**Hand-over after the visit: remote control toy robot**

The customer sells toys for children of about six and up. They want a small robot that rolls about indoors, with its own hand-held remote. Volume is 100,000 sets a year.

What they need:
- It drives forward and back at 0.3 m/s or more and turns on the spot. It runs on hard floors and short rugs, and gets over the edge of a 1 mm play mat.
- It plays music and moves to it. It answers a touch on the head and a wave of the hand. Its lit eyes change expression and can be read from 2 m.
- Head and arms can be put in different poses, at least 25 degrees of movement each, and stay there while it drives.
- The remote gives four driving commands and six others, each directly. It works to 10 m, also from behind furniture, with two sets in one room.
- One hour's play per charge. It recharges within three hours from a 5 V USB-C lead.
- The remote runs on AA cells (IEC R6, 14.5 by 50.5 mm), which the buyer fits.
- Robot, head straight: at most 145 wide, 105 deep and 165 mm high. Remote: at most 125 by 60 by 35 mm.
- Both together under 400 g without the AA cells.
- White, grey and bright blue, in colours that cannot wear off.
- Children will hold the wheels still and push the toy by hand. Neither may harm it.
- Toy safety rules apply, including IEC 62115 for electric toys: batteries are reached only with a tool, and the cover's screws stay with the cover.

The maker is a general toy works. It has metal and rubber presses, plastics moulding, die casting, sewing, printing, painting, electronics assembly and a toolroom. Nearby suppliers offer turned parts, springs, motors, packaging, cable sets and standard hardware.

The designer's answer:

**What the floor asks for**

I allow 320 g for the robot and 65 g for the remote. The robot weighs 0.32 x 9.81 = 3.14 N. With a rolling resistance of 0.15 on a rug, it needs 0.47 N of push. Shared by two 30 mm wheels, that is 0.235 N x 15 mm = 3.5 mN m each. At 0.3 m/s such a wheel turns at 191 rpm.

Turning on the spot settles the steering. A steered axle with a 35 mm wheelbase, locked over at 30 degrees, still turns on a radius of 35 / tan 30 = 61 mm. Two wheels with a motor each need no steering gear, so I take those.

The motors could lie crosswise in the torso. Two of them, 25 mm long with 8 mm of shaft, need 66 mm plus walls. That fits the width limit, but it fills the low space that I want for the battery. So each motor lies lengthwise in a pod beside the torso, with its gears and wheel, and each pod can be built and tested alone.

**Three rollers and a mat's edge**

The motors and the battery lie behind the wheels' axle, so the toy leans back on one tail roller, 34.5 mm behind that axle. Two nose rollers, 20.8 mm ahead of it, hang 0.5 mm off the floor. As the tyres stand between the rollers, a hard start or stop unloads the tyres before it can tip the toy over a roller.

With fixed pins, a 1 mm mat under the nose would lift it by 0.5 mm and the tyres by 0.5 x 34.5 / 55.3 = 0.3 mm, and the toy would stop there. So the nose pins ride in slots with 1 mm of rise. The rollers are acetal, on 2 mm steel pins.

**Motor and gears**

A 130-size brushed motor gives 0.55 mN m at 10,000 rpm on 3.7 V. A worm would reduce that in one stage, but it locks when a child pushes the toy. I use a pinion on a crown gear and two spur stages: 26/8 x 34/9 x 32/9 = 43.7 to 1. The wheel then turns at 229 rpm, which is 0.36 m/s. At an assumed efficiency of 65% it has 0.55 x 43.7 x 0.65 = 15.6 mN m, against the 3.5 needed.

A held wheel must not cook the motor. The driver limits each motor to 0.15 V / 0.39 ohm = 0.385 A. The winding is 3.7 V / 0.9 A = 4.1 ohm, so it takes 0.6 W. The wheel's torque then peaks at 29 mN m. On the last gear's 8 mm pitch radius that is 3.6 N, and over a 2.6 mm face at module 0.5, with a form factor of 0.3, about 9 MPa. Acetal and nylon carry that. Every mesh pairs the two, and all are moulded.

The crown and cluster gears run on 1.5 mm steel pins in a two-part acetal case. The last gear and the wheel are pressed on a 2 mm steel axle, headed and knurled. The tyre is TPE, and a bead round the rim lies in a groove in it, so a sideways drag cannot walk it off.

**Poses without motors**

Servos could move head and arms, but three of about 9 g each would also draw on a battery that has nothing to spare. The child sets the pose instead, and silicone rings hold it. At the shoulder a 2 mm cord is squeezed into 1.65 mm. I expect about 30 mN m there. An arm of 5 g needs at most 0.049 N x 43.5 mm = 2.1 mN m.

At the neck a 2.5 mm cord lies in 2.1 mm, for perhaps 100 mN m. The toy spins at 0.36 / 0.053 = 6.8 rad/s. If it gets there in 0.1 s, a 95 g head with its mass at 40 mm asks for about 10 mN m. The neck is hollow for the head's wires, and a lug stops it at 30 degrees each way, so they are not wound up.

**Shells and colours**

At this volume the shells are injection moulded in ABS, with main walls of 1.5 to 1.8 mm. Paint would wear, so each colour is a piece of its own: white shells; blue cap, ears, fins, collar, button and hub discs; grey arms and hood. Head and torso split into front and back. Ears, neck and shoulder pivots are trapped in those seams, which saves the neck and the pivots separate bearings. The visor is smoked polycarbonate, which passes both the eyes' light and infrared.

Each pod has a tenon that reaches into the torso's hip, where two screws hold it. The motor's leads run through the same channel.

**Eyes, ears and voice**

A small display would show finer faces, but fifty bright lamps, five by five in each eye, suit a look from across the room. A black mask keeps them apart and a frosted film spreads each one. An infrared pair below them sees the hand, a copper foil under the cap feels the touch, and a microphone sits in the chin. A 27 mm speaker plays through the back.

**Battery and leads**

Driving takes 2 x 0.2 A for the motors and 0.1 A for the electronics: 0.5 A. The speaker adds up to 0.25 A. A 500 mAh lithium polymer cell would give the hour only while the speaker is silent, so I take one of 750 mAh. It lies low in the torso, in a bay 10 mm high for its 9 mm, which leaves room to swell. Plugs and leads lie ahead of the bay, so the cell's last 17 mm stand out at the back, in a cup on the door. The door's screws have 1.6 mm necks in 1.9 mm holes, and their 2.3 mm threads cannot drop out.

The cell, charge, motor and speaker leads each have their own plug series on the main board. With one series for all, the cell could be plugged onto a motor driver's outputs. The leads from the torso's back have spare turns, so the two halves can lie side by side while they are plugged in.

**The remote**

Infrared would need a line of sight, so the link is 2.4 GHz radio. Ten separate switches would work, but one silicone mat with ten domes and carbon pills gives both spring and contact. It lies under ten moulded keys: four arrows at the thumbs and six in the middle. Two AA cells in series give 3 V. The antenna sits on a tongue of the board, clear of them.

**Building and mending**

Pods, arms and head are finished first. The torso's front takes window, button and main board, then the pods with their screws. Arms and head drop into half sockets, the leads are plugged in, and the back closes over them. The cell goes in last and is changed by undoing two screws.

**Check against the brief**

- Robot size: met, 130 wide over the hub discs, about 100 deep and 149 mm high, against 145, 105 and 165.
- Remote size: met, about 114 by 53 by 31 mm, against 125 by 60 by 35.
- Mass: about 385 g estimated against 400, which leaves little to spare; to be weighed.
- Speed: met by calculation, 0.36 m/s against 0.3. Turning on the spot: to be tested, above all on a rug, as the tail roller does not swivel and has to slide sideways.
- Rug and mat: torque suffices on the rug, 15.6 against 3.5 mN m, and the nose rollers' travel at the mat. But the tail roller needs a push of about 0.7 of its load to climb 1 mm. The tyres' grip for that is to be worked out from the centre of mass, and the climb is to be tested.
- Poses: range met, head 30 degrees each way, arms 29.5 in all with the head straight, against 25. Holding is to be tested. Whether a raised arm clears a turned head is to be worked out in the model; it can spare 4.5 degrees.
- Play: not yet shown with loud music. 0.75 Ah / (0.5 + 0.25) A is exactly one hour with the speaker at its peak throughout, with no reserve; with the speaker silent it is 1.5 h. The average draw is to be measured; if the hour fails, the volume must drop or the cell grow.
- Charging: 0.75 Ah / 0.4 A = 1.9 h, plus the slow end of the charge. The charger also slows down if its (5 - 3.7) x 0.4 = 0.5 W overheats it, so its cooling is to be worked out and the three hours tested.
- Commands, AA cells, USB-C and lasting colours: met, by ten keys, a bay of 57 by 30.2 by 14.7 mm for the two cells, a USB-C socket and plastics coloured throughout.
- Held wheels: limited to 0.6 W; the motor's temperature is to be tested. Pushing by hand: the gears turn back, but there is no slip clutch, so rough pushing is to be tested.
- Tool-only covers with captive screws: met, 2.3 mm threads behind 1.9 mm holes. The other safety rules, radio range (also from behind furniture), two sets together, eyes at 2 m, touch, gesture, sound and moving to music: to be tested.

Weak spots, of which I accept all but the last:
- There are no encoders, so moves are timed and straight running depends on matched motors.
- The left and right motor plugs can be swapped, and so can microphone and touch foil. Neither does harm, and the final test shows it.
- The cell's cup stands 22 mm out at the back. A fall on it could crush the cell, so this stays open: it is to be tested, and if the cell suffers, the cup's 1.2 mm wall must be stiffened. A charging plug more than 7 mm thick does not fit under it.

**A cell for music and held wheels**

If both motors stall while the speaker peaks, the draw is 0.77 + 0.25 + 0.04 + 0.06 = 1.1 A, and 1.2 A in the eyes' pulses. A 500 mAh cell gives only 1.0 A at 2C; the 750 mAh cell gives 1.5 A. It has the same width and thickness and is 15 mm longer, so the bay serves for both and only the door's cup is deeper.

design.py (build123d, millimetres) builds the pieces and their assembly, and ends with product, the parts list, where each made piece names the folder of its shop programs. Its other words: bodies: what moves as one, the first standing still; joins: how the copies of a body hold; joints: a tree, each at 0 in the pose drawn; holds_by: the pair that keeps a setting, or hand, or load; stops: copies that meet at the end of a range; couples: gears, screws, belts and cables; rolls: how it runs on the floor; cables: drawn only; order: each copy with the way it comes from, and how far; show: about six seconds of the product at work; set: formed after fitting; along: threaded on before the wire is fixed; beside: lies by the product; bends: pressed aside as the other moves; yearly: how many are made in a year; spec: the ratings, loads, sizes and flows of such a product; drives: what moves each axis. Part 1 of 4:

FILE: design.py
"""A radio-controlled toy robot, and its remote."""

import math
from functools import cache

from build123d import *


# Each shell is drawn with its seam on z = 0 and z along the mould's pull; y is the height above the floor.
# Outlines are lists of corners (x, y, radius). Skins are rows (z, half width, bottom, top, widest at, fullness above, fullness below).

# ---- Mouldings and their 2.3 mm tapping screws
WALL = 1.8
DRAFT = 1.0
RIB_DRAFT, PIN_DRAFT, SHUT_OFF_DRAFT = 0.6, 0.9, 3
LIP_HEIGHT, LIP_T, THIN_LIP_T, LIP_INSET, LIP_PLAY = 1.1, 0.92, 0.72, 1.07, 0.12
SCREW_D, SCREW_HEAD_D, SCREW_LONG, SCREW_SHORT = 2.3, 4.4, 8, 6
PILOT_D, CLEAR_D, BOSS_D = 1.9, 2.5, 4.8
WELL_D, TUBE_D, TUBE_FLOOR = 4.8, 7.4, 2.0
PEG_PLAY, BOARD_T = 0.2, 1.2
CAPTIVE_LONG, CAPTIVE_NECK, CAPTIVE_NECK_D, CAPTIVE_HOLE_D = 12, 6.8, 1.6, 1.9  # the battery covers' screws stay in them (IEC 62115)

# ---- Head; z points forward
HEAD_SEAM = (0, 39.3, 70.6, 138, 104, 4.6, 4.2)
HEAD_FRONT = (HEAD_SEAM, (8, 39.1, 70.8, 137.7, 104, 4.5, 4.1), (15, 38.6, 71.3, 136.5, 104, 4.2, 3.8), (21, 37.6, 72.4, 134.3, 104, 3.9, 3.5),
              (25.5, 36, 74, 131.7, 104, 3.6, 3.2), (28, 33.4, 76.3, 129, 104, 3.3, 3), (30, 26, 81.5, 124, 104, 2.4, 2.4),
              (31.7, 14, 91, 116, 104, 2, 2), (32.3, 3, 101, 107, 104, 2, 2))
HEAD_BACK = (HEAD_SEAM, (-8, 39, 71.2, 137.8, 104, 4.5, 3.6), (-16, 38.4, 73.5, 137.3, 106, 4.1, 3), (-23, 37.3, 78, 136.3, 108.5, 3.7, 2.7),
             (-29, 34.4, 85, 134, 111, 3.2, 2.6), (-33, 29, 92, 131, 112, 3, 2.6), (-35, 20, 100, 125, 112, 2.6, 2.5), (-35.3, 15, 104, 121, 112, 2.4, 2.4))
HEAD_SCREWS = [(x, y) for x in (-27, 27) for y in (85.5, 123.5)]
HEAD_SCREW_Z = 11
BAND_PROUD, BAND_HALF, BAND_FROM_X = 0.5, 2.8, 22
TEMPLE, TEMPLE_DEPTH = [(116.6, 22.6, 1), (126.5, 21.4, 9), (130.8, 6.4, 0.8), (125.4, 10.4, 14)], 0.16
VISOR = [(6.4, 81.6, 1.5), (8.4, 80.3, 1.5), (30.2, 80.3, 16), (33.5, 103, 80), (30.6, 128.3, 13)]
VISOR_SEAT, FACE_WALL, VISOR_WALL, VISOR_PLAY = 25.2, 23.5, 1.5, 0.12
VISOR_PEG_D, VISOR_PEGS = 2, [(x, y) for x in (-17, 17) for y in (84.5, 124)]
CHIN = [(4, 72.4, 5), (7.9, 75.5, 3), (7.9, 80.2, 1), (6.2, 81.5, 1)]
CHIN_SIDE = [(72.7, 20), (72.9, 29.2), (75.5, 31.1), (79.6, 31.1), (82, 29.6), (82, 20)]
CHEEK, CHEEK_SLOT, CHEEK_BAR = (7, 14.3, 74.7, 79.7), (8.4, 12.8, 75.3, 78.2), (8.4, 12, 76.2, 77.3)
MIC_Y, MIC_HOLE_D = 77.4, 1.8
MIC_Z, MIC_D, MIC_T, CHIN_POCKET = 29.3, 6, 2.7, (4.3, 6.3, 76, 79.8)
EYE_X, EYE_Y, DOT_PITCH, DOTS, DOT_D = 14, 106, 4.4, 5, 2.7
EYE_DOTS = [(side * EYE_X + (i - 2) * DOT_PITCH, EYE_Y + (j - 2) * DOT_PITCH) for side in (-1, 1) for i in range(DOTS) for j in range(DOTS)]
EYE_WINDOW, EYE_BLOCK, MASK_T, MASK_PLATE = 20.8, 23.2, 4.5, 1.5
FILM, FILM_T = (51, 22.4), 0.2
IR_SPOTS = [(-9, 91), (9, 91)]  # emitter and receiver
IR_SLEEVE_BORE, IR_SLEEVE_TOP, IR_ROOM, IR_WALL = 4.6, 28.8, (8, 5.4), 1
FACE_BOARD = [(23, 87.5, 1), (23, 90, 1), (26.5, 92.5, 1), (26.5, 118.4, 1), (22.5, 121, 1), (22.5, 128, 3)]
FACE_POSTS, FACE_BOARD_Z = [(0, 91), (0, 119.8)], FACE_WALL - MASK_T

# ---- Ears and fins; z points outward from the head's middle
EAR_Y, EAR_R, EAR_PAD_R, EAR_PAD_X = 103.8, 16.9, 19.4, 39.9
EAR_DRUM_X, EAR_FACE_X, EAR_FACE_R, EAR_WALL = 44.6, 46.4, 14.8, 1.6
EAR_FLANGE_R, EAR_FLANGE_X, EAR_FLANGE_T, EAR_KEY = 18.5, 35.8, 1.3, 1.7
DISC_R, DISC_RIM_X, DISC_X, DISC_RING_R, DISC_SLOT_R = 12.1, 50, 50.9, 8, 10.1
FIN = [(0.6, 8, 0.5), (11.2, 3, 0.5), (10.6, 11.5, 8), (9.2, 15.6, 1), (14, 21, 0.8), (26.4, 21, 1.2), (34.6, 34.3, 1.5), (12.6, 34.3, 1.2), (0.6, 20.2, 1.5)]
FIN_PANEL = [(12, 24.4, 0.8), (24, 24.4, 0.8), (28.4, 31, 0.8), (17, 31, 0.8)]
FIN_POCKET = [(6, 22.6, 1), (25.4, 22.6, 0.8), (31.6, 32.7, 0.8), (13.4, 32.7, 0.8)]
FIN_X = (43.8, 48.7)
FIN_BOSS_X, FIN_ROOT, FIN_RIBS = 44, (0.8, 9, 10.8, 19), [[(0.3, 1.6), (1.8, 11)], [(1, 1.3), (6.9, 8.8)]]

# ---- Cap, with the touch foil under it; drawn upright, -y forward
CAP_ROWS = ((10, 21.5, 137.6, 17.3, 141.3, 142.3), (0, 21.5, 137.7, 17.3, 141.4, 142.4), (-10, 21.3, 137.1, 17, 140.6, 141.7),
            (-20, 20.9, 134.8, 16.2, 138.2, 139.3), (-30, 20.2, 130, 15, 133.6, 134.7))  # y, half width and height at the shoulder, at the top edge, crown
CAP_SIDE = [(8.4, 126), (8.4, 138.9), (3.9, 144), (-20, 144), (-26.6, 136.2), (-29.2, 133), (-29.4, 127.6), (-20, 127.6), (-20, 126)]
CAP_PLAN = [(25, 12, 0.5), (25, -20, 5), (16.5, -28.6, 4)]
CAP_BROW = [(16.2, 127.5, 7), (24, 136.5), (24, 146)]
CAP_WALL, CAP_CEILING, CAP_ROUND = 1.6, 140, 1.2
CAP_SCREWS, CAP_PAD_Z, CAP_BOSS_Z = [(-6, -3.5), (6, -3.5)], 134.8, 136.1
FOIL, FOIL_T, FOIL_HOLE_D = (-13, 13, -8.5, 2.5), 0.1, 5.6

# ---- Hood; z points forward from the joint between hood and hood front
HOOD_Y, HOOD_FRONT_T = 26.3, 1.8
HOOD = ((0, 43.6, 92.5, 146, 113, 3.15, 6), (-6, 43.45, 93.5, 145.8, 113.5, 3.15, 6), (-12, 43.2, 97, 145.4, 115, 3.1, 5.5), (-16.2, 42.6, 102, 144.4, 117, 3.05, 5),
        (-17.8, 40.5, 106, 142, 119, 3, 4.5), (-18.1, 37, 110, 138.5, 121, 3, 4))
CREST = ((0, 27.5, 123, 148.8, 135, 3.7, 2), (-7, 27.3, 123.5, 148.6, 135, 3.7, 2), (-12.5, 26.9, 124, 148.2, 135, 3.7, 2), (-15, 25.5, 125, 146.6, 135, 3.6, 2),
         (-15.6, 21, 127, 142, 134.5, 3.2, 2))
HOOD_EDGE = ((0, 0), (0.9, 0.15), (1.5, 0.6), (HOOD_FRONT_T, 1.4))  # z, inset
CREST_EDGE = ((0, 0), (0.8, 0.15), (1.4, 0.6), (1.7, 1.4))
HOOD_CHEEK, HOOD_CHEEK_X, HOOD_CHEEK_T = [(96.2, 0), (98.5, 6.4, 5), (111, 6.4, 1), (111.6, 0.9, 4.2), (120, 0.9), (120, 0)], 39.6, 2.4
HOOD_SCREWS, HOOD_SCREW_Z = [(-12, 126), (12, 126)], -39.5

# ---- Neck below the collar
NECK_R, NECK_GROOVE_R, NECK_FLANGE_R = 16, 12, 14.5
NECK_SHOULDER_Y, NECK_FLANGE_Y, NECK_FLANGE_T = 62.3, 58, 1.8
SHELF_Y, SHELF_HALF = (60.1, 62.1), 18.6
NECK_TURN, NECK_LUG_R, NECK_LUG_HALF = 30, 18.6, 4.5
NECK_CORD, SHOULDER_CORD = 2.5, 2

# ---- Torso; z points forward from its seam
TORSO_Y = 5
TORSO_SEAM = (0, 29.2, 8.6, 70.4, 52, 3.6, 2.5)
TORSO_FRONT = (TORSO_SEAM, (10, 28.8, 8.8, 69.8, 52, 3.6, 2.45), (18, 27.8, 9.4, 68.8, 52.5, 3.6, 2.35), (24, 26, 11, 67.6, 53.5, 3.6, 2.2),
               (28.4, 23, 15, 66, 54, 3.5, 2.05), (31.4, 18.6, 20.5, 64, 53.5, 3.2, 2), (33.8, 12, 27, 61.3, 52, 2.6, 2.2),
               (35, 6.5, 37, 58.5, 51, 2.1, 2.1), (35.5, 1.5, 47, 53, 50, 2, 2))
TORSO_BACK = (TORSO_SEAM, (-7, 28.2, 9, 69.9, 52, 3.6, 2.45), (-13, 25.6, 10.4, 68.9, 52, 3.5, 2.35), (-18, 21.6, 14, 66.5, 51, 3.2, 2.2),
              (-21, 16, 20, 62, 48, 2.6, 2.1), (-22, 10, 28, 55, 44, 2.2, 2))
DECK_Y, DECK_SLOPE, DECK_BACK_SLOPE = 68.6, 9.5, 3
HIP_X, HIP_BLEND = 29.4, 1.5
HIP_FRONT = ((30, 38.4, 20.5, 27.3, 14.3, 19.5, 6.6), (24, 40, 19.5, 26, 17.6, 18.6, 9), (18, 43, 19, 25.4, 20, 18, 10.2),
             (12, 45, 18.6, 25.4, 21, 17.6, 10.8), (6, 46, 18, 25, 21.5, 17, 11.6))  # x, top and its depth, depth and height of the crease, depth of the bottom, bottom
HIP_BACK_DEPTH = 13
HIP_SCREWS, HIP_SCREW_Z = [(23.9, 17), (23.9, 29)], 12
BREAST = [(9.6, 30.6, 4), (16.6, 51.4, 0.6), (22, 53.2, 2), (24.4, 66, 1), (24.4, 72, 0.5)]
BREAST_PROUD = 0.7
BREAST_LINES = [[(8.6, 55.2), (14, 57.2), (17.6, 61), (19.8, 65.4)], [(14, 57.2), (19.6, 58.2), (22.4, 63)]]
BUCKLE = [(4.4, 6.2, 0.6), (4.9, 22.6, 3), (6.1, 27.3, 0.8)]
BUCKLE_SIDE = [(6.5, 0), (8.5, 25.6), (20.2, 35.3), (23, 35.9), (27.6, 33.2), (27.6, 0)]
BUCKLE_BEVEL = (3.8, 2.8)
BUTTON = [(0, 42.1, 5), (7.3, 47.4, 10), (8.9, 59.6, 3.8)]
BUTTON_Y, BUTTON_Z, BUTTON_SEAT, BUTTON_FLANGE, BUTTON_PLAY, BUTTON_TRAVEL = 51.6, 37.1, 30.6, 1.1, 0.25, 0.25
BUTTON_FLOAT = 0.4  # between flange and seat, so that the switch is never held down
WINDOW = [(10.9, 29.2, 4), (17.7, 50.9, 0.3), (16.3, 50.6, 0.5), (14.4, 47.6, 2), (11.2, 39.9, 0.6), (11.7, 38.4, 0.6), (9.2, 31.5, 2.6)]
WINDOW_WEB_Z, WINDOW_WEB_T, WINDOW_SCREW = 28.5, 1.4, (0, 36.2)
COLLAR, COLLAR_T, COLLAR_SKIRT = [(11.2, -25.8, 6), (19.6, -4.2, 5), (19.6, 1, 0.6)], 2.1, 1.2
TORSO_SCREWS, TORSO_SCREW_Z = [(-21.5, 45.5), (21.5, 45.5), (-20.5, 23), (20.5, 23)], 9
MAIN_BOARD = [(13, 19.5, 1), (17.5, 26, 1), (17.5, 58.6, 1.5)]
MAIN_POSTS, MAIN_BOARD_Z = [(-13.5, 54.6), (13.5, 54.6), (0, 23)], 22.6
CHEST_LAMPS, CHARGE_LAMP = [(-14.8, 46.5), (14.8, 46.5), (0, 30.3)], (-2.4, 30.3)
SWITCH_SIDE, SWITCH_BODY, SWITCH_HEIGHT = 6, 3.5, 5  # 6 x 6 x 5 tact switch
SPEAKER_Y, SPEAKER_D, SPEAKER_T, SOUND_HOLE_D = 45.5, 27, 4.5, 1.6
CELL, CELL_X, CELL_Y = (20.5, 9, 47), 2.7, 24.2  # 902045 pouch cell with its protection circuit
BAY_HALF, BAY_END, BAY_WALL = (13.3, 5), 4.9, 1.4  # leaves the cell 11% to swell
BAY_STEP_X, CELL_SOCKET_X, CELL_SOCKET_Z = -7.9, -11.5, -18.6  # the ledge beside the cell, on which its socket stands
PLUG_WAY, SOCKET_EARS = (4.8, 6.3), (9.4, 1)  # a two-pole plug passes through the way
PACK, PACK_Z = [(16.3, 9.4, 5), (16.6, 40, 60), (16.6, 62, 13)], -24.8
SPEAKER_Z = PACK_Z + WALL + 1.2
DOOR = [(-15.1, 17.8, 2), (5.4, 17.8, 0.8), (5.4, 11.6, 3), (12, 11.6, 3), (12, 17.8, 0.8), (15.1, 17.8, 2), (15.1, 30.6, 2), (-8, 30.6, 0.8), (-8, 36.6, 3), (-15.1, 36.6, 3)]
DOOR_T, DOOR_SEAT, DOOR_DEPTH, DOOR_WALL, DOOR_SCREWS = 1.4, PACK_Z + 0.5, 22.1, 1.2, [(8.7, 14.8), (-11.4, 33.4)]
PAD, PAD_X, PAD_T = (11, 6), 6, 4
USB_AT, USB_BODY, USB_FLANGE, USB_PANEL = (-7.6, 14.1), (11, 5, 9), (13, 6.2, 0.8), 2.9  # its lead's plug passes through the port
TAIL_Y, FORK_GAP, FORK_T = 21.5, 2.3, 1.8

# ---- Arms; z along the shoulder's axis, x along the arm
SHOULDER_X, SHOULDER_Z, SHOULDER_TILT, ARM_DROOP = 35.2, 63.9, 14, 14
ARM_BALL, ARM_FLAT, ARM_WALL, ARM_CUFF_X, ARM_LENGTH = 9.9, 6.2, 1.5, 6, 43.5
ARM_BALL_X = -1
ARM_LINE = [(6.6, 9.1), (19, 8.6), (32, 6.4), (39, 4.4), (42.6, 2)]
ARM_PEG_X, ARM_PEG_D = 29, 2
STUB_R, PIVOT_D, PIVOT_FLANGE_D, PIVOT_HEX = 7.8, 7, 11, 5.4
SHOULDER_RING_ROOM = 1.65
PIVOT_FLANGE_Z = -(ARM_FLAT + 0.05 + WALL + SHOULDER_RING_ROOM)
ARM_RANGE = (-24, 5.5)  # from the head to the pod

# ---- Pods; x points backward, z outward from the seam
POD_X = 44
POD = [(-39.3, 3, 2), (-49.4, 18.3, 22), (-46.8, 34.6, 22), (-34.5, 46.2, 24), (-9, 49.2, 120), (27.5, 46.2, 1), (28.7, 44.2, 0.5), (38.3, 43.2, 1.5),
       (38.3, 20.5, 1), (33.6, 20.3, 0.5), (32.6, 14.2, 2), (22, 3, 2)]
POD_BAND_Z, POD_SIDE_Z, POD_RING_Z = 10.2, 14.5, 17.3
POD_BEVEL = (7, 7, 7, 7, 6.4, 3, 4.5, 1.6, 1.6, 1.6, 2, 3.4)  # of each edge, at the ring's height
POD_BLEND, POD_INNER_BLEND = 1.8, 1.4
POD_INNER_BAND_Z, POD_INNER_Z = -11, -14.3
POD_INNER_BEVEL = (2.6, 2.6, 2.8, 3.2, 3.2, 2, 2, 1.4, 1.4, 1.4, 1.4, 1.3)
HUB_AT, HUB_RING_R, HUB_BOSS_R, HUB_BOSS_Z, HUB_R, HUB_Z = (-23.8, 22.3), 17.2, 13, 20.3, 9.7, 21
MOUND_FOOT = (-26, 23, 21.6)
HUB_T, HUB_ROUND, HUB_PEGS, HUB_PEG_D = 1.5, 0.6, [(-5, 0), (5, 0)], 2.4
NOSE_PAD, NOSE_STRIP, NOSE_PAD_Z, TOP_STRIP, OUTER_STRIP = (16.7, 29.6), (32.4, 35.4), -8.6, (-12, 26), (-8, 26)
POD_SCREWS, POD_SCREW_Z = [(-43.4, 21.5), (-20.8, 42.2), (31, 37), (27.3, 15)], -1.0
TENON, TENON_TIP, TENON_WEB, TENON_FLANGE = (TORSO_Y - HIP_SCREW_Z, 9, 12.8, 33.2), -23.2, 2.6, 1.7
HIP_PADS = [(-17, 0.5), (15, 0.3)]  # place and height of two ribs that bear on the hip's wall
POD_WIRE_AT = (4.3, 17.4)
ROLLER_D, ROLLER_W, ROLLER_Y, ROLLER_LIFT = 11, 4, -33.8, 0.5
ROLLER_RISE = 1  # the nose rollers' pins ride up in slots, so that a floor's edge doesn't unload the tyres
AXLE_D, ROLLER_BORE, ROLLER_PIN, TAIL_PIN = 2, 2.16, 16, 8

WHEEL_D, WHEEL_Y, WHEEL_X, WHEEL_W, RIM_D, TYRE_STRETCH, TREADS = 30, -13, 49.9, 5.5, 25, 0.7, 40
CASE_X, CASE_HALF, CASE_WALL, LUG_T = 40.5, 8.9, 1.3, 1.4
MODULE, SHIFT, BACKLASH = 0.5, 0.4, 0.1
PINION_TEETH, CROWN_TEETH, SMALL_TEETH, CLUSTER_TEETH, AXLE_TEETH = 8, 26, 9, 34, 32
RATIO = CROWN_TEETH / PINION_TEETH * CLUSTER_TEETH / SMALL_TEETH * AXLE_TEETH / SMALL_TEETH
AXLE_AT, CROWN_AT = (WHEEL_Y, WHEEL_D / 2), (-14, 29)
CROWN_R, CROWN_ROOT, CROWN_BACK, GEAR_FLOOR, GEAR_TOP = (6.3, 7.3), -2.85, -3.95, -6.7, 3
GEAR_PIN_D, GEAR_PIN, AXLE_LENGTH, CLUSTER_W, TYRE_Z = 1.5, 16, 24, 2, 0.9
RIM_BEAD_R, RIM_BEAD_Z = 0.8, (TYRE_Z + WHEEL_W) / 2  # a bead round the rim lies in the tyre's groove, and holds it both ways
GEAR_BORE, PRESS_BORE, PINION_BORE = GEAR_PIN_D + 0.12, AXLE_D - 0.02, AXLE_D - 0.05
AXLE_X, AXLE_GEAR_W, AXLE_COLLAR_D, AXLE_COLLAR_W = CASE_X - CASE_HALF + 0.2, 2.6, 2.8, 0.8
AXLE_COLLAR, WHEEL_BORE_DEPTH, WHEEL_HUB = CASE_X + GEAR_TOP - AXLE_X, AXLE_X + AXLE_LENGTH - WHEEL_X, 7.1
AXLE_KNURLS = [(AXLE_COLLAR - 2 * GEAR_TOP + 0.4, AXLE_COLLAR - 0.8), (AXLE_LENGTH - WHEEL_BORE_DEPTH + 0.5, AXLE_LENGTH - 0.6)]
PIN_CHAMFER, BORE_CHAMFER = 0.2, 0.3
MOTOR_D, MOTOR_FLATS, MOTOR_LENGTH, MOTOR_SHAFT = 20, 15, 25, 8  # 130-size can motor
MOTOR_AT, TAG_OFFSET, PINION_W = CROWN_AT[0] + 11.4, 7.5, 5
CASE_SCREWS, CASE_MOUNTS = [(4, 43.2), (-24.2, 8)], [(-28.4, 33.6), (17.4, 14.4)]
LUG_ROOTS, CASE_DOWELS = [(4, 38), (-19, 17), (-20, 27), (17.4, 20)], [(-7, 41.5), (10, 16.5)]

# ---- Remote; z points out of its face
REMOTE_AT, REMOTE_YAW, REMOTE_LEAN = (86.4, -96.1), -15, 1
REMOTE = [(10.3, 6, 1.5), (12.6, 7.3, 1), (32.4, -0.45, 4), (37.5, 2.4, 3), (54.6, 16, 4), (47.6, 45, 5), (26, 50.3, 1), (23.6, 48.9, 1), (16.4, 48.9, 0.8), (14.6, 50.6, 1.2)]
REMOTE_CORE = [(11, 7.6, 3), (32.4, -0.2, 4), (54.6, 16, 4), (47.6, 45, 5), (25, 48.8, 4)]
BUMPER = [(33, 5, 1), (41, 0, 2), (57.2, 15, 4), (49.4, 46, 5), (25.8, 52.4, 1.2), (22.6, 43, 1)]
THUMB_PAD = [(12.2, 17, 4), (34, 3.6, 2.5), (50.2, 18.6, 6), (45.6, 39, 5), (23, 46.2, 1.2)]
PANEL = [(10.2, 8.8, 1.5), (14.6, 16, 2), (19.4, 37.6, 2), (15.4, 48, 1.5)]
TAB = [(3.8, 35.7, 1), (8.2, 45.6, 2), (8.8, 52.5, 1.2)]
REMOTE_FACE, PAD_FACE, PANEL_FACE, REMOTE_CEILING, REMOTE_DEPTH = 6.9, 8.4, 8.1, 5.4, -20.8
ARROW = [(0, 16.6, 4), (6.6, 9.6, 20), (11.4, 0, 2.2)]
ARROWS = [(-31.7, 25.6, 0), (-31.7, 24.4, 180), (30.2, 25.7, 90), (31.4, 25.7, -90)]
ARROW_GAP, ARROW_CENTRE, ARROW_Z, KEY_Z, KEY_CEILING, KEY_PLAY, KEY_FLANGE, KEY_TRAVEL = 0.45, 5.8, 10, 9.2, 7.8, 0.2, 1.15, 0.7
KEY_TOP = [(2.9, 36.9, 1), (4.7, 43, 1)]
KEY_BOTTOM = [(6.5, 14.4, 1.2), (8.5, 22.2, 1.2)]
KEY_UPPER = [(5.8, 34.8, 1), (12.5, 34.8, 1), (14.5, 41.2, 1), (8.3, 41.2, 1)]
KEY_LOWER = [(2, 24.9, 1), (9.5, 24.9, 1), (11.4, 31.3, 1), (3.7, 31.3, 1)]
LAMP_AT, LAMP_D = (0, 32.1), 3.8
REMOTE_BOARD = [(38, 13, 1), (42, 17, 1), (42, 32, 1), (36, 38.5, 1), (24, 40.5, 1), (18, 46.4, 1), (5.6, 46.4, 0.6), (5.6, 49.9, 1)]  # its tongue carries the antenna clear of the cells
REMOTE_POSTS, REMOTE_BOARD_Z, MAT_T = [(x * side, y) for side in (-1, 1) for x, y in ((16.6, 16.8), (19.4, 36.5))], 1, 0.9
BOARD_RIBS = [(22, 40, 28.5), (-40, -22, 28.5), (-38, -24, 16.5)]  # from x, to x, y: they back the board under the arrow keys
PILL_D, PILL_T = 2.5, 0.5
REMOTE_SCREWS, REMOTE_SCREW_Z = [(x * side, y) for side in (-1, 1) for x, y in ((47, 18), (41, 40))], -1.5
AA_D, AA_LENGTH, AA_Y, AA_Z = 14.3, 50.3, (21, 36), -12  # IEC R6 cells
AA_BAY, AA_FLOOR = (-28.5, 28.5, 13.4, 43.6), -4.7  # takes two IEC R6 cells of 14.5 x 50.5
LID = [(30, 11.4, 1.5), (30, 21.5, 4), (38.6, 24, 4), (38.6, 33, 4), (30, 35.5, 4), (30, 45, 1.5)]
LID_SCREWS, LID_WELL, LID_WELL_D = [(-34, 28.5), (34, 28.5)], 2, 7.2
NAIL_NOTCH, NAIL_DEPTH = (-5, 5, 8.9, 12.2), 2.3
CONTACT_T, CONTACT_HALF, CONTACT_Z, SPRING_D, SPRING_WIRE, SPRING_FREE = 0.3, 5, (-17, AA_FLOOR), 5, 0.5, 8.3
CONTACT_TAG, DIMPLE_D, DIMPLE_H = (2.4, 2.2), 1.8, 1  # a tag's width, and how far it is bent over

# ---- Plugs and sockets: x, y, turn, poles, series. Cell, charge lead, motors and speaker each have a series of their own, so that they cannot be swapped
MAIN_SOCKETS = {"left motor": (14.2, 30, 90, 2, "ZH"), "right motor": (-14.2, 30, 90, 2, "ZH"), "cell": (-11.2, 23.8, 0, 2, "PH"), "charge": (-14.2, 38.9, 90, 2, "EH"),
                "speaker": (14.2, 38.5, 90, 2, "PicoBlade"), "head": (0, 46.4, 0, 8, "PH")}
FACE_SOCKETS = {"neck": (0, 105.6, 90, 8, "PH"), "microphone": (18.4, 90.8, 0, 2, "PH"), "touch": (-18.4, 90.8, 0, 2, "PH")}
REMOTE_SOCKET, BAY_SOCKET = (37.5, 18.8, 90, 2, "PH"), (CELL_SOCKET_X, CELL_Y, 90, 2, "PH")
PH_PITCH, PH_WIDTH, PLUG_GRIP = 2, 4.5, 0.06
# JST EH, PH and ZH, and Molex PicoBlade: pitch, length beyond the poles, width, the socket's height, and how far the plug goes in and stands out
SERIES = {"EH": (2.5, 2.5, 3.8, 6, 4.4, 2.1), "PH": (PH_PITCH, 1.9, PH_WIDTH, 6, 4.4, 1.6), "ZH": (1.5, 1.5, 3.5, 4.5, 3.6, 1.1), "PicoBlade": (1.25, 1.75, 3.2, 4.2, 2.9, 1.1)}


# ================================================================ Forms that the pieces are built from

def both(half):
    """A symmetric outline from its right half."""
    return [*half, *((-x, *rest) for x, *rest in reversed(half) if x)]


def flipped(corners):
    return [(-x, *rest) for x, *rest in reversed(corners)]


def rect(x0, x1, y0, y1, r=0):
    return [(x0, y0, r), (x1, y0, r), (x1, y1, r), (x0, y1, r)]


def stroke(points, width):
    """The outline of a thin line through points."""
    spots = [Vector(*p) for p in points]
    aside = [(spots[min(k + 1, len(spots) - 1)] - spots[max(k - 1, 0)]).normalized().cross(Vector(0, 0, width / 2)) for k in range(len(spots))]
    return [(v.X, v.Y) for v in [*(p + n for p, n in zip(spots, aside)), *(p - n for p, n in zip(spots[::-1], aside[::-1]))]]


def outline(corners, inset=0.0, z=0.0):
    """The closed line through rounded corners, moved inward by inset (one size, or one for each edge)."""
    count = len(corners)
    insets = inset if isinstance(inset, (tuple, list)) else [inset] * count
    spots = [Vector(c[0], c[1], z) for c in corners]
    hand = math.copysign(1, sum(a.X * b.Y - b.X * a.Y for a, b in zip(spots, spots[1:] + spots[:1])))
    ways = [(b - a).normalized() for a, b in zip(spots, spots[1:] + spots[:1])]
    moved, radii, turns = [], [], []
    for k, corner in enumerate(corners):
        a, b = ways[k - 1], ways[k]
        sine = a.X * b.Y - a.Y * b.X
        turns.append(math.atan2(sine, a.dot(b)))
        moved.append(spots[k] + (b * insets[k - 1] - a * insets[k]) * (hand / sine))
        r = corner[2] if len(corner) > 2 else 0
        radii.append(r and max(r - (insets[k - 1] + insets[k]) / 2 * hand * math.copysign(1, sine), 0.25))
    runs = [r * math.tan(abs(t) / 2) for r, t in zip(radii, turns)]
    room = [min(1, 0.97 * (moved[(k + 1) % count] - moved[k]).length / max(runs[k] + runs[(k + 1) % count], 1e-9)) for k in range(count)]
    runs = [run * min(room[k - 1], room[k]) for k, run in enumerate(runs)]
    edges = []
    for k in range(count):
        start, after = moved[k] + ways[k] * runs[k], (k + 1) % count
        if runs[k]:
            edges.append(Edge.make_tangent_arc(moved[k] - ways[k - 1] * runs[k], ways[k - 1], start))
        edges.append(Edge.make_line(start, moved[after] - ways[k] * runs[after]))
    return Wire(edges)


def slope(angle):
    return math.tan(math.radians(angle))


def stepped(corners, *levels):
    """A ruled loft of one outline through levels (z, inset)."""
    return Solid.make_loft([outline(corners, inset, z) for z, inset in levels], ruled=True)


def blended(corners, low, knee, high, run):
    """A loft of one outline through three levels (z, inset), with its knee rounded over a run on each side."""
    mix = lambda a, b, t: [u + (v - u) * t for u, v in zip(a, b)]
    low, knee, high = ([z, *(inset if isinstance(inset, list) else [inset] * len(corners))] for z, inset in (low, knee, high))
    start, end = (mix(knee, far, run / abs(far[0] - knee[0])) for far in (low, high))
    curve = [mix(mix(start, knee, k / 4), mix(knee, end, k / 4), k / 4) for k in range(5)]
    return fused(*(Solid.make_loft([outline(corners, insets, z) for z, *insets in levels]) for levels in ((low, start), curve, (end, high))))


def block(corners, z0, z1, draft=RIB_DRAFT, inset=0.0):
    """The outline at z0, carried to z1 and growing on the way by the draft."""
    if not draft:
        return Solid.extrude(Face(outline(corners, inset, z0)), (0, 0, z1 - z0))
    return stepped(corners, (z0, inset), (z1, inset - abs(z1 - z0) * slope(draft)))


def turned(profile, axis=Axis.Z):
    """A solid of revolution from corners (radius, place along the axis)."""
    spots = {"Z": lambda r, h: (0, r, h), "Y": lambda r, h: (r, h, 0), "X": lambda r, h: (h, r, 0)}["XYZ"[tuple(axis.direction).index(1)]]
    return Solid.revolve(Face(Wire.make_polygon([spots(r, h) for r, h in profile])), 360, axis)


def pin(at, d, z0, z1, draft=PIN_DRAFT):
    """A round post or hole, d across at z0, growing toward z1 by the draft."""
    plane, height = Plane((at[0], at[1], z0), z_dir=(0, 0, z1 - z0)), abs(z1 - z0)
    return Solid.make_cone(d / 2, d / 2 + height * slope(draft), height, plane) if draft else Solid.make_cylinder(d / 2, height, plane)


def peg(d, length, lead=0.3):
    return turned([(0, 0), (d / 2, 0), (d / 2, length - lead), (d / 2 - lead / 2, length), (0, length)])


def across(profile, half):
    """A side profile of corners (y, z), carried from x = -half to half."""
    return Solid.extrude(Face(Wire.make_polygon([(-half, y, z) for y, z in profile])), (2 * half, 0, 0))


def slab(z0, z1, size=400):
    return block(rect(-size / 2, size / 2, -size / 2, size / 2), z0, z1, 0)


def fused(*solids):
    with BuildPart() as union:
        add(list(solids))
    return union.part


def common(first, *others):
    with BuildPart() as shared:
        add(first)
        for other in others:
            add(other, mode=Mode.INTERSECT)
    return shared.part


def less(first, *others):
    with BuildPart() as rest:
        add(first)
        add(list(others), mode=Mode.SUBTRACT)
    return rest.part


def pair(solid):
    """A feature and its twin on the other side."""
    return [solid, solid.mirror(Plane.YZ)]


def even(rows, count):
    """Rows at even steps, on curves that pass through the given ones and never overshoot them."""
    steps = [math.hypot(b[0] - a[0], max(abs(v - u) for u, v in zip(a[1:4], b[1:4]))) for a, b in zip(rows, rows[1:])]
    rates = [[(v - u) / h for u, v in zip(a, b)] for a, b, h in zip(rows, rows[1:], steps)]
    slopes = [rates[0], *([2 * p * q / (p + q) if p * q > 0 else 0 for p, q in zip(a, b)] for a, b in zip(rates, rates[1:])), rates[-1]]
    out = []
    for i in range(count):
        s, k = i * sum(steps) / (count - 1), 0
        while k < len(steps) - 1 and s > steps[k]:
            s, k = s - steps[k], k + 1
        t, h = s / steps[k], steps[k]
        out.append([(1 + 2 * t) * (1 - t) ** 2 * a + t * (1 - t) ** 2 * h * p + t * t * (3 - 2 * t) * b + t * t * (t - 1) * h * q
                    for a, b, p, q in zip(rows[k], rows[k + 1], slopes[k], slopes[k + 1])])
    return out


@cache
def sections(rows, wall, count=23, spokes=32):
    """The sections of a skin from the seam outward, a wall's thickness under its surface."""
    def ring(z, half, bottom, top, widest, full_above, full_below):
        for k in range(spokes):
            c, s = math.sin(turn := 2 * math.pi * k / spokes), -math.cos(turn)
            high, full = (top - widest, full_above) if s > 0 else (widest - bottom, full_below)
            r = (abs(c) ** full + abs(s) ** full) ** (-1 / full)
            yield Vector(half * r * c, widest + high * r * s, z)

    rings, side = [list(ring(*row)) for row in even(rows, count)], math.copysign(1, rows[-1][0])
    wires = []
    for i, points in enumerate(rings):
        onward = [Vector(0, 0, side) if i == 0 else rings[min(i + 1, count - 1)][k] - rings[i - 1][k] for k in range(spokes)]
        points = [p - (points[(k + 1) % spokes] - points[k - 1]).cross(onward[k]).normalized() * (side * wall) for k, p in enumerate(points)]
        if i == count - 1:
            points = [Vector(p.X, p.Y, rows[-1][0] - side * wall) for p in points]
        wires.append(Wire([Edge.make_spline(points, periodic=True, parameters=list(range(spokes + 1)))]))
    return wires


@cache
def skin(rows, wall=0.0):
    """A smooth half body from its seam to its crown; with a wall, the room inside it."""
    return Solid.make_loft(sections(rows, wall))


def seam_face(rows, inset):
    return Face(sections(rows, inset)[0])


def lip(face_at, side, thickness=LIP_T):
    """The tongue that stands on a shell's rim; face_at gives the seam's face, less an inset."""
    return Solid.extrude(face_at(LIP_INSET).cut(face_at(LIP_INSET + thickness)).face(), (0, 0, side * LIP_HEIGHT))


def rebate(face_at, side):
    """The step in the other shell's rim that takes the tongue."""
    return Solid.extrude(face_at(LIP_INSET - LIP_PLAY), (0, 0, side * (LIP_HEIGHT + 0.2)))


def pilot(at, tip, depth):
    """The hole of a screw boss, from its tip; a negative depth runs toward -z."""
    way = math.copysign(1, depth)
    r = PILOT_D / 2
    return Pos(*at) * turned([(0, tip - way), (r + 0.3, tip), (r, tip + way * 0.3), (r - abs(depth) * slope(0.7), tip + depth), (0, tip + depth)])


def well(at, end, out):
    """The recess in which a screw's head lies, in a tube that ends at end and opens at out."""
    return pin(at, WELL_D, end + math.copysign(TUBE_FLOOR, out - end), out)


def captive_boss(at, seat):
    return pin(at, BOSS_D + 0.2, seat + CAPTIVE_LONG + 0.5, seat - 3, RIB_DRAFT)


def captive_hole(at, seat):
    """Under a cover that lies on seat: room for the undone thread, then its pilot."""
    foot = seat + CAPTIVE_NECK - DOOR_T
    return fused(pin(at, CLEAR_D + 0.1, foot, seat - 1, RIB_DRAFT), pilot(at, foot, CAPTIVE_LONG - CAPTIVE_NECK + 0.7))


def screw_hole(at, z0, z1):
    return pin(at, CLEAR_D, z0, z1, 0)


# ================================================================ The outer bodies

def hip(side, wall=0.0):
    """The flared root of the left pod, before (side 1) or behind (-1) the seam."""
    rings = []
    for x, top, top_depth, crease_depth, crease_y, bottom_depth, bottom in HIP_FRONT:
        fall = slope(2)
        if side > 0:
            corners = [(-6, bottom - 6 * fall), (bottom_depth, bottom + bottom_depth * fall, 7), (crease_depth, crease_y, 2.4), (crease_depth - 0.6, (crease_y + top) / 2 + 3, 14),
                       (top_depth, top - top_depth * fall, 6), (-6, top + 6 * fall)]
        else:
            corners = [(6, bottom - 6 * fall), (-HIP_BACK_DEPTH, bottom + HIP_BACK_DEPTH * fall, 6), (-HIP_BACK_DEPTH, top - HIP_BACK_DEPTH * fall, 6), (6, top + 6 * fall)]
        rings.append(Plane((x, 0, 0), x_dir=(0, 0, 1), z_dir=(-1, 0, 0)) * outline(corners, wall * 1.08))
    end = HIP_X - wall
    plan = Wire.make_polygon([(0, 0, 0), (end, 0, 0), (end - 40 * slope(RIB_DRAFT), 0, 40 * side), (0, 0, 40 * side)])
    return common(Solid.make_loft(rings), Solid.extrude(Face(plan), (0, 60, 0)))


def shoulder_frame():
    """The left shoulder in the torso's drawing: origin at the ball's centre, z outward."""
    return Plane((SHOULDER_X, SHOULDER_Z, 0), x_dir=(0, 0, 1), z_dir=(math.cos(math.radians(SHOULDER_TILT)), math.sin(math.radians(SHOULDER_TILT)), 0))


def stub(side, wall=0.0):
    """The socket that the left arm turns in."""
    face, r = -ARM_FLAT - 0.05 - wall, STUB_R - wall
    body = turned([(0, face), (PIVOT_D / 2, face), (r - 0.5, face - (r - 4) * slope(3)), (r, face - 0.8), (r + 0.4, -19), (0, -19)])
    return common(shoulder_frame() * body, slab(0, 20 * side))


def under_deck(side, wall=0.0):
    """All that lies below the flat deck on the torso's top."""
    fall, y = slope(DECK_SLOPE if side > 0 else DECK_BACK_SLOPE), DECK_Y - wall
    return across([(0, -side), (y + fall, -side), (y - 45 * fall, 45 * side), (0, 45 * side)], 50)


@cache
def trunk(side, wall=0.0):
    return common(skin(TORSO_FRONT if side > 0 else TORSO_BACK, wall), under_deck(side, wall))


@cache
def torso_body(side, wall=0.0):
    """Trunk, hips and shoulder sockets; behind, also the pack that holds the cell."""
    pack = [stepped(both(PACK), (0, wall - 0.35), (PACK_Z + 1 + wall, wall), (PACK_Z + wall, wall + 0.7))] if side < 0 else []
    hips = pair(hip(side, wall))
    with BuildPart() as body:
        add([trunk(side, wall), *hips])
        if side > 0 and not wall:
            fillet([e for e in new_edges(trunk(side), *hips, combined=body.part) if e.center().Z > 0.5], HIP_BLEND)
        add([*pair(stub(side, wall)), *pack])
    return body.part


def ear_pad(side):
    pad = turned([(0, 33), (EAR_PAD_R + 3.4, 33), (EAR_PAD_R + 3, 36.4), (EAR_PAD_R, EAR_PAD_X - 0.2), (EAR_R - 1, EAR_PAD_X), (0, EAR_PAD_X)], Axis.X)
    return common(Pos(0, EAR_Y) * pad, slab(0, 30 * side))


def neck(side):
    low = NECK_FLANGE_Y - NECK_FLANGE_T
    profile = [(0, 74), (NECK_R, 74), (NECK_R, NECK_SHOULDER_Y + 0.2), (NECK_GROOVE_R, NECK_SHOULDER_Y), (NECK_GROOVE_R, NECK_FLANGE_Y + 0.05),
               (NECK_FLANGE_R, NECK_FLANGE_Y - 0.1), (NECK_FLANGE_R, low + 0.15), (NECK_GROOVE_R - 3, low), (0, low)]
    return common(turned(profile, Axis.Y), slab(0, 30 * side))


def neck_bore(grow=0.0):
    inner, upper = NECK_GROOVE_R - WALL + grow, NECK_R - WALL + grow
    return turned([(0, 54), (inner, 54), (inner, NECK_SHOULDER_Y + 1.7 - grow), (upper, NECK_SHOULDER_Y + 2 - grow), (upper, 76), (0, 76)], Axis.Y)


@cache
def cap_body(wall=0.0):
    """The cap before it is fitted to the head; with a wall, the room under it."""
    rings = []
    for y, half, shoulder, top_half, top, crown in CAP_ROWS:
        right = [(half - wall + 0.3, y, 124), (half - wall, y, shoulder - wall * 0.4), (top_half - wall * 0.4, y, top - wall)]
        left = [(-x, y, z) for x, y, z in right]
        rings.append(Wire([*Wire.make_polygon([*reversed(right), *left], close=False).edges(), Edge.make_three_point_arc(left[-1], (0, y, crown - wall), right[-1])]))
    side = Plane.YZ * block(CAP_SIDE, -30, 30, 0, wall) if not wall else Plane.YZ * block([(y, z - 8 * (z < 128)) for y, z in CAP_SIDE], -30, 30, 0, wall)
    plan = block([*both(CAP_PLAN)[:3], (0, -30.2, 60), *both(CAP_PLAN)[3:]], 120, 146, -DRAFT, wall - 0.15)
    return common(Solid.make_loft(rings), side, plan)


def hood_rows(wall):
    return [tuple((z * (1 + wall / rows[-1][0]), half - wall, bottom + wall, top - wall, *rest) for z, half, bottom, top, *rest in rows) for rows in (HOOD, CREST)]


@cache
def hood_body(wall=0.0):
    return fused(*(skin(rows) for rows in hood_rows(wall)))


@cache
def arm_body(wall=0.0):
    """The whole arm, turned about its own length."""
    ball, line = ARM_BALL - wall, [(x - wall * (x > 40) * 0.8, r - wall * (1 - (x > 40) * 0.5)) for x, r in ARM_LINE]
    with BuildPart() as arm:
        with BuildSketch():
            with BuildLine():
                CenterArc((ARM_BALL_X, 0), ball, 90, 90)
                TangentArc((ARM_BALL_X, ball), (ARM_CUFF_X - wall - 0.5, ball - 0.25), tangent=(1, 0))
                Polyline((ARM_CUFF_X - wall - 0.5, ball - 0.25), (ARM_CUFF_X - wall, ball - 0.55), line[0])
                Spline(*line, (ARM_LENGTH - wall, 0), tangents=((1, 0), (0, -1)))
                Line((ARM_LENGTH - wall, 0), (ARM_BALL_X - ball, 0))
            make_face()
        revolve(axis=Axis.X)
    return arm.part


@cache
def pod_outer_body(wall=0.0):
    """The left pod outside its seam: band, bevel, flat side and the mound round the hub."""
    lean, rise = wall + POD_BAND_Z * slope(DRAFT), POD_RING_Z - POD_BAND_Z
    levels = (0, wall), (POD_BAND_Z - wall * 0.4, lean), (POD_RING_Z - wall, [lean + b * (1 - 0.6 * wall / rise) for b in POD_BEVEL])
    bevelled = stepped(POD, *levels) if wall else blended(POD, *levels, POD_BLEND)
    side, ring, boss = POD_SIDE_Z - wall, POD_RING_Z - wall, HUB_BOSS_Z - wall * 1.3
    foot, top = Pos(*MOUND_FOOT[:2], side) * Wire.make_circle(MOUND_FOOT[2] - wall * 0.4), Pos(*HUB_AT, ring + 0.1) * Wire.make_circle(HUB_RING_R - wall * 0.4)
    beside_mound = less(slab(side, 30), Solid.make_loft([foot, top], ruled=True))
    hub = turned([(0, side), (HUB_BOSS_R - wall, side), (HUB_BOSS_R - wall - 0.1, ring + 0.2), (HUB_BOSS_R - wall - 0.9, boss - 1), (HUB_BOSS_R - wall - 2.2, boss), (0, boss)])
    return fused(less(bevelled, beside_mound), Pos(*HUB_AT) * hub)


@cache
def pod_inner_body(wall=0.0):
    lean = wall + abs(POD_INNER_BAND_Z) * slope(DRAFT)
    bevel = [lean + (max(b - wall * 0.75, 0.05) if wall else b) for b in POD_INNER_BEVEL]
    levels = (0, wall), (POD_INNER_BAND_Z + wall * 0.3, lean), (POD_INNER_Z + wall, bevel)
    return stepped(POD, *levels) if wall else blended(POD, *levels, POD_INNER_BLEND)


# ================================================================ Head

def head_seam(inset):
    return seam_face(HEAD_FRONT, inset)


def head_openings(side):
    """The half holes along the head's seam: the ears, and in front the cap's bosses and the touch foil's wire."""
    ear = Pos(0, EAR_Y) * turned([(0, EAR_FLANGE_X), (EAR_R + 0.2, EAR_FLANGE_X), (EAR_R + 0.2, 41), (0, 47)], Axis.X)
    notches, half = [block(rect(-1, 1, 133, 140), 1.6, -3, 0)], BOSS_D / 2 + 0.15
    for x, y in CAP_SCREWS:
        notches.append(Plane.XZ * block(rect(x - CLEAR_D / 2, x + CLEAR_D / 2, -4, -y + CLEAR_D / 2, 1.2), -140, -133, 0, (0, -0.05, 0, -0.05)))
        notches.append(block(rect(x - half, x + half, CAP_BOSS_Z, 141), half - y, -3))
    return [*pair(ear), *(notches if side > 0 else [])]


def ear_seats():
    """The room for the ears' flanges behind the head's side walls."""
    top = EAR_FLANGE_X + EAR_FLANGE_T + 0.1
    return pair(Pos(0, EAR_Y) * turned([(0, 30), (EAR_FLANGE_R + 0.3, 30), (EAR_FLANGE_R + 0.3, top - 0.05), (EAR_R, top + 0.15), (0, top + 0.15)], Axis.X))


def ear_ribs(side):
    """A rib in each half backs the ear's flange and enters its keyway."""
    half, stop = EAR_KEY / 2 - 0.15, EAR_FLANGE_X - 0.1
    back = block(rect(stop - 3, stop - 0.15, EAR_Y - half, EAR_Y + half), side * 13, side * 34)
    key = block(rect(stop - 1, 40, EAR_Y - half + 0.05, EAR_Y + half - 0.05), side * (EAR_R + 0.4), side * 34)
    return pair(fused(back, key))

def head_outside(side):
    rows = HEAD_FRONT if side > 0 else HEAD_BACK
    over_ear = block(rect(BAND_FROM_X, 45, EAR_Y + EAR_R, 145), -5, 5, 0)
    band = common(Solid.extrude(seam_face(rows, -BAND_PROUD), (0, 0, side * BAND_HALF)), over_ear)
    return fused(skin(rows), *pair(ear_pad(side)), neck(side), *pair(band))


def layer(rows, corners, proud, z0, z1, draft=DRAFT):
    """A patch of a skin, lifted along the pull."""
    return common(Pos(0, 0, proud) * skin(rows), block(corners, z1, z0, draft))


def groove(rows, corners, depth, z0, z1):
    """A patch of a skin, sunk along the pull."""
    return less(block(corners, z0, z1, DRAFT), Pos(0, 0, -depth) * skin(rows))


def visor_recess():
    return block(both(VISOR), VISOR_SEAT, 40, DRAFT)


def chin():
    return common(block(both(CHIN), 31.2, 20, DRAFT), across(CHIN_SIDE, 20))


def receiver_window():
    (x, y), (long, wide) = IR_SPOTS[1], IR_ROOM
    return rect(x - long / 2, x + long / 2, y - wide / 2, y + wide / 2, 0.5)


def make_head_front():
    with BuildPart() as head:
        add(head_outside(1))
        add(pair(layer(HEAD_FRONT, rect(*CHEEK, 0.6), 0.6, 21, 34)) + [chin()])
        temple = less(Plane.YZ * block(TEMPLE, 25, 45, 0), skin(HEAD_FRONT, TEMPLE_DEPTH))
        add(pair(temple) + pair(less(groove(HEAD_FRONT, rect(*CHEEK_SLOT, 0.4), 0.2, 24, 34), block(rect(*CHEEK_BAR), 35, 23))), mode=Mode.SUBTRACT)
        add(visor_recess(), mode=Mode.SUBTRACT)
        # Hollow, behind a flat face wall
        add([common(skin(HEAD_FRONT, WALL), slab(-1, FACE_WALL)), neck_bore(), *ear_seats()], mode=Mode.SUBTRACT)
        add(less(lip(head_seam, -1), block(rect(-NECK_R - 1, NECK_R + 1, 60, 80), -3, 1, 0), block(rect(-45, 45, EAR_Y - 20, EAR_Y + 20), -3, 1, 0), block(rect(-10, 10, 130, 140), -3, 1, 0)))
        cap_seat = block(rect(-9.5, 9.5, CAP_PAD_Z, HEAD_SEAM[3]), 0, FACE_WALL)
        inside = [*(pin(at, BOSS_D, HEAD_SCREW_Z, FACE_WALL + 1) for at in HEAD_SCREWS), *ear_ribs(1), cap_seat]
        add([common(part, skin(HEAD_FRONT, 0.5), slab(-1, FACE_WALL + 1)) for part in inside])
        add([pin(at, BOSS_D - 0.4, FACE_BOARD_Z, FACE_WALL + 0.5) for at in FACE_POSTS])
        eyes = [block(rect(x - EYE_WINDOW / 2, x + EYE_WINDOW / 2, EYE_Y - EYE_WINDOW / 2, EYE_Y + EYE_WINDOW / 2, 1.2), FACE_WALL - 1, VISOR_SEAT + 1, 0) for x in (-EYE_X, EYE_X)]
        sizes = [(IR_SPOTS[0], IR_SLEEVE_BORE + 2 * IR_WALL + 0.5), *((at, VISOR_PEG_D + 0.6) for at in VISOR_PEGS)]
        holes = [block(receiver_window(), FACE_WALL - 1, VISOR_SEAT + 1, 0), *(pin(at, d, FACE_WALL - 1, VISOR_SEAT + 1, 0) for at, d in sizes)]
        pilots = [*(pilot(at, HEAD_SCREW_Z, FACE_WALL - HEAD_SCREW_Z) for at in HEAD_SCREWS), *(pilot(at, FACE_BOARD_Z, 5.4) for at in FACE_POSTS)]
        in_chin = [pin((0, MIC_Y), MIC_HOLE_D, MIC_Z, 33, 0), pin((0, MIC_Y), MIC_D + 0.2, MIC_Z, 12), *pair(block(rect(*CHIN_POCKET, 0.4), MIC_Z - 0.6, 12, DRAFT))]
        add([*eyes, *holes, *pilots, *in_chin, *head_openings(1)], mode=Mode.SUBTRACT)
    return head.part


def head_wells():
    return [well(at, HEAD_SCREW_Z, -40) for at in HEAD_SCREWS]


def hood_pilots():
    return [pilot(at, HOOD_SCREW_Z, 8) for at in HOOD_SCREWS]


def make_head_back():
    with BuildPart() as head:
        add(head_outside(-1))
        add([pin(at, BOSS_D, HOOD_SCREW_Z, -28) for at in HOOD_SCREWS])
        low = NECK_FLANGE_Y - NECK_FLANGE_T
        add(block(rect(-NECK_LUG_HALF, NECK_LUG_HALF, low + 0.3, NECK_FLANGE_Y - 0.15), -NECK_LUG_R, -NECK_GROOVE_R - 0.5))
        add([skin(HEAD_BACK, WALL), neck_bore(), *ear_seats()], mode=Mode.SUBTRACT)
        add(less(rebate(head_seam, -1), block(rect(-NECK_R - 0.8, NECK_R + 0.8, 60, 80), -3, 1, 0), block(rect(-45, 45, EAR_Y - 19.8, EAR_Y + 19.8), -3, 1, 0)), mode=Mode.SUBTRACT)
        inside = [*(pin(at, TUBE_D, HEAD_SCREW_Z, -36) for at in HEAD_SCREWS), *ear_ribs(-1), *(pin(at, BOSS_D, -29.5, -36) for at in HOOD_SCREWS)]
        add([common(part, fused(skin(HEAD_BACK, 0.5), slab(0, HEAD_SCREW_Z))) for part in inside])
        add([*head_wells(), *(screw_hole(at, HEAD_SCREW_Z - 3, HEAD_SCREW_Z + 1) for at in HEAD_SCREWS), *hood_pilots(), *head_openings(-1)], mode=Mode.SUBTRACT)
    return head.part


def visor_room():
    return common(Pos(0, 0, -VISOR_WALL) * skin(HEAD_FRONT), block(both(VISOR), VISOR_SEAT - 1, 40, -DRAFT, VISOR_WALL))


def make_visor():
    with BuildPart() as visor:
        add(common(skin(HEAD_FRONT), block(both(VISOR), VISOR_SEAT, 40, -DRAFT, VISOR_PLAY)))
        add(visor_room(), mode=Mode.SUBTRACT)
        # Pegs, cemented in the face wall
        add([common(pin(at, VISOR_PEG_D, FACE_WALL - 0.6, 33, 0.5), Pos(0, 0, -0.6) * skin(HEAD_FRONT)) for at in VISOR_PEGS])
    return visor.part


def infrared_rooms(wall=0.0):
    """A sleeve leads the emitter's light up to the visor, and a hood shuts the receiver in against the face wall."""
    return [pin(IR_SPOTS[0], IR_SLEEVE_BORE + 2 * wall - 0.1, IR_SLEEVE_TOP - FACE_BOARD_Z, 0, RIB_DRAFT), block(receiver_window(), MASK_T, 0, RIB_DRAFT, -wall)]


def make_lamp_mask():
    """Keeps the light of each lamp to its own dot."""
    top = MASK_T - FILM_T
    with BuildPart() as mask:
        with BuildSketch():
            with Locations((0, (FACE_POSTS[0][1] + FACE_POSTS[1][1]) / 2)):
                RectangleRounded(2 * EYE_X + 2, FACE_POSTS[1][1] - FACE_POSTS[0][1] + 8.4, 2)
        extrude(amount=MASK_PLATE)
        half, (sleeve_x, sleeve_y) = EYE_BLOCK / 2, IR_SPOTS[0]
        add(block(rect(sleeve_x - IR_SLEEVE_BORE / 2, sleeve_x + IR_SLEEVE_BORE / 2, sleeve_y, EYE_Y - half + 1), top, 0))
        add([*(block(rect(x - half, x + half, EYE_Y - half, EYE_Y + half, 2), top, 0, DRAFT) for x in (-EYE_X, EYE_X)), *infrared_rooms(IR_WALL)])
        add([*(pin(at, DOT_D, top + 0.1, -0.1, DRAFT) for at in EYE_DOTS), *infrared_rooms()], mode=Mode.SUBTRACT)
        with Locations(Plane.XY.offset(MASK_PLATE)):
            with Locations(FACE_POSTS):
                Hole((BOSS_D - 0.1) / 2, MASK_PLATE)
        with BuildSketch():
            with Locations(FACE_SOCKETS["neck"][:2]):
                RectangleRounded(2.6, 17, 1)
        extrude(amount=MASK_PLATE, mode=Mode.SUBTRACT)
    return mask.part


def make_diffuser():
    """Frosted film over the mask: each dot glows as a full disc, also from above and from the side."""
    with BuildPart() as film:
        with BuildSketch():
            RectangleRounded(*FILM, 2)
        extrude(amount=FILM_T)
    return film.part


@cache
def make_left_ear():
    rim = EAR_FLANGE_X + EAR_FLANGE_T
    with BuildPart() as ear:
        with BuildSketch(Plane.XZ) as section:
            Polygon((0, EAR_FACE_X), (0, EAR_FACE_X - EAR_WALL), (EAR_FACE_R - 0.7, EAR_FACE_X - EAR_WALL), (EAR_R - EAR_WALL - 0.15, EAR_DRUM_X - 0.8),
                    (EAR_R - EAR_WALL, EAR_FLANGE_X), (EAR_FLANGE_R, EAR_FLANGE_X), (EAR_FLANGE_R, rim), (EAR_R, rim), (EAR_R - 0.15, EAR_DRUM_X),
                    (EAR_FACE_R, EAR_FACE_X), align=None)
            fillet([v for v in section.vertices() if v.X > EAR_FACE_R - 0.1 and v.Y > EAR_DRUM_X - 0.1], 1)
        revolve(axis=Axis.Z)
        # Keyways, the fin's screw and the notch for its root
        add([block(rect(side * (EAR_R + 0.1), side * 20, -EAR_KEY / 2, EAR_KEY / 2), EAR_FLANGE_X - 1, rim + 0.01, 0) for side in (-1, 1)], mode=Mode.SUBTRACT)
        add(pin((0, 0), BOSS_D + 3.2, FIN_BOSS_X - 1.4, EAR_FACE_X - 1, DRAFT))
        add([*fin_sockets(), screw_hole((0, 0), 38, 47)], mode=Mode.SUBTRACT)
    return ear.part


def fin_sockets():
    return [pin((0, 0), BOSS_D + 0.2, FIN_BOSS_X, EAR_FACE_X + 1, DRAFT), block(rect(*FIN_ROOT), FIN_X[0] - 0.2, EAR_FACE_X + 1, DRAFT, -0.12)]


def ear_envelope():
    return turned([(0, 40), (EAR_R + 0.1, 40), (EAR_R + 0.1, EAR_DRUM_X + 0.1), (EAR_FACE_R + 0.1, EAR_FACE_X), (0, EAR_FACE_X)])


def fin_rooms():
    disc = turned([(0, EAR_FACE_X - 1), (DISC_R - 1.5, EAR_FACE_X - 1), (DISC_R - 1.6, DISC_RIM_X - 1.6), (0, DISC_X - 1.6)])
    return [disc, block(FIN_POCKET, FIN_X[1] - 1.7, FIN_X[0] - 1, 2)]


@cache
def make_left_fin():
    with BuildPart() as fin:
        with BuildSketch(Plane.XZ) as section:
            with BuildLine():
                Polyline((0, DISC_X), (0, EAR_FACE_X), (DISC_R, EAR_FACE_X), (DISC_R - 0.1, DISC_RIM_X))
                TangentArc((0, DISC_X), (DISC_R - 0.1, DISC_RIM_X), tangent=(1, 0))
            make_face()
            fillet(section.vertices().group_by(Axis.X)[-2], 0.8)
            with Locations((DISC_RING_R, DISC_X - 0.3)):
                Circle(0.4, mode=Mode.SUBTRACT)
        revolve(axis=Axis.Z)
        add(less(stepped(FIN, (FIN_X[0], 0), (FIN_X[1] - 0.6, 0.1), (FIN_X[1], 0.6)), ear_envelope()))
        add(block(FIN_PANEL, FIN_X[1] - 0.4, FIN_X[1] + 1, 25), mode=Mode.SUBTRACT)
        with BuildSketch(Plane.XY.offset(DISC_RIM_X - 0.3)):
            for start in (25, 205):
                with BuildLine(mode=Mode.PRIVATE) as arc:
                    CenterArc((0, 0), DISC_SLOT_R, start, 36)
                SlotArc(arc.wire(), 1)
        extrude(amount=2, mode=Mode.SUBTRACT)
        add(fin_rooms(), mode=Mode.SUBTRACT)
        # The root keeps the blade's whole thickness and keys it in the ear; two ribs tie it to the screw's boss
        add([block(rect(*FIN_ROOT), FIN_X[0], EAR_FACE_X + 0.5), pin((0, 0), BOSS_D - 0.1, FIN_BOSS_X, DISC_X - 1)])
        add([block(stroke(rib, 1.2), EAR_FACE_X + 0.1, DISC_X - 1.5) for rib in FIN_RIBS])
        add(pilot((0, 0), FIN_BOSS_X, 5.3), mode=Mode.SUBTRACT)
    return fin.part


def other_hand(piece):
    with BuildPart() as twin:
        add(piece)
        mirror(about=Plane.XY, mode=Mode.REPLACE)
    return twin.part


def make_right_ear():
    return other_hand(make_left_ear())


def make_right_fin():
    return other_hand(make_left_fin())


def under_cap():
    """The head's top, carried straight back from its seam so that the back half slides in beneath, and the brow's round corners."""
    beside_brow = less(block(rect(-23, 23, 120, 135), 15, 35, 0), block(both(CAP_BROW), 14, 36, 0))
    return [Plane.XZ * solid for solid in (skin(HEAD_FRONT), Solid.extrude(head_seam(0), (0, 0, -20)), beside_brow)]


def cap_room():
    return common(cap_body(CAP_WALL), slab(100, CAP_CEILING))


def make_cap():
    with BuildPart() as cap:
        add(cap_body())
        fillet([e for e in cap.edges() if e.bounding_box().min.Z > 128 or (e.bounding_box().max.Z > 130 and e.center().Y < -15)], CAP_ROUND)
        add(cap_room(), mode=Mode.SUBTRACT)
        add([*under_cap(), slab(100, CAP_SIDE[-2][1] + 0.01)], mode=Mode.SUBTRACT)
        add([pin(at, BOSS_D, CAP_BOSS_Z, CAP_CEILING + 0.5) for at in CAP_SCREWS])
        add([pin(at, PILOT_D, CAP_CEILING + 1.3, CAP_PAD_Z, 0.3) for at in CAP_SCREWS], mode=Mode.SUBTRACT)
    return cap.part
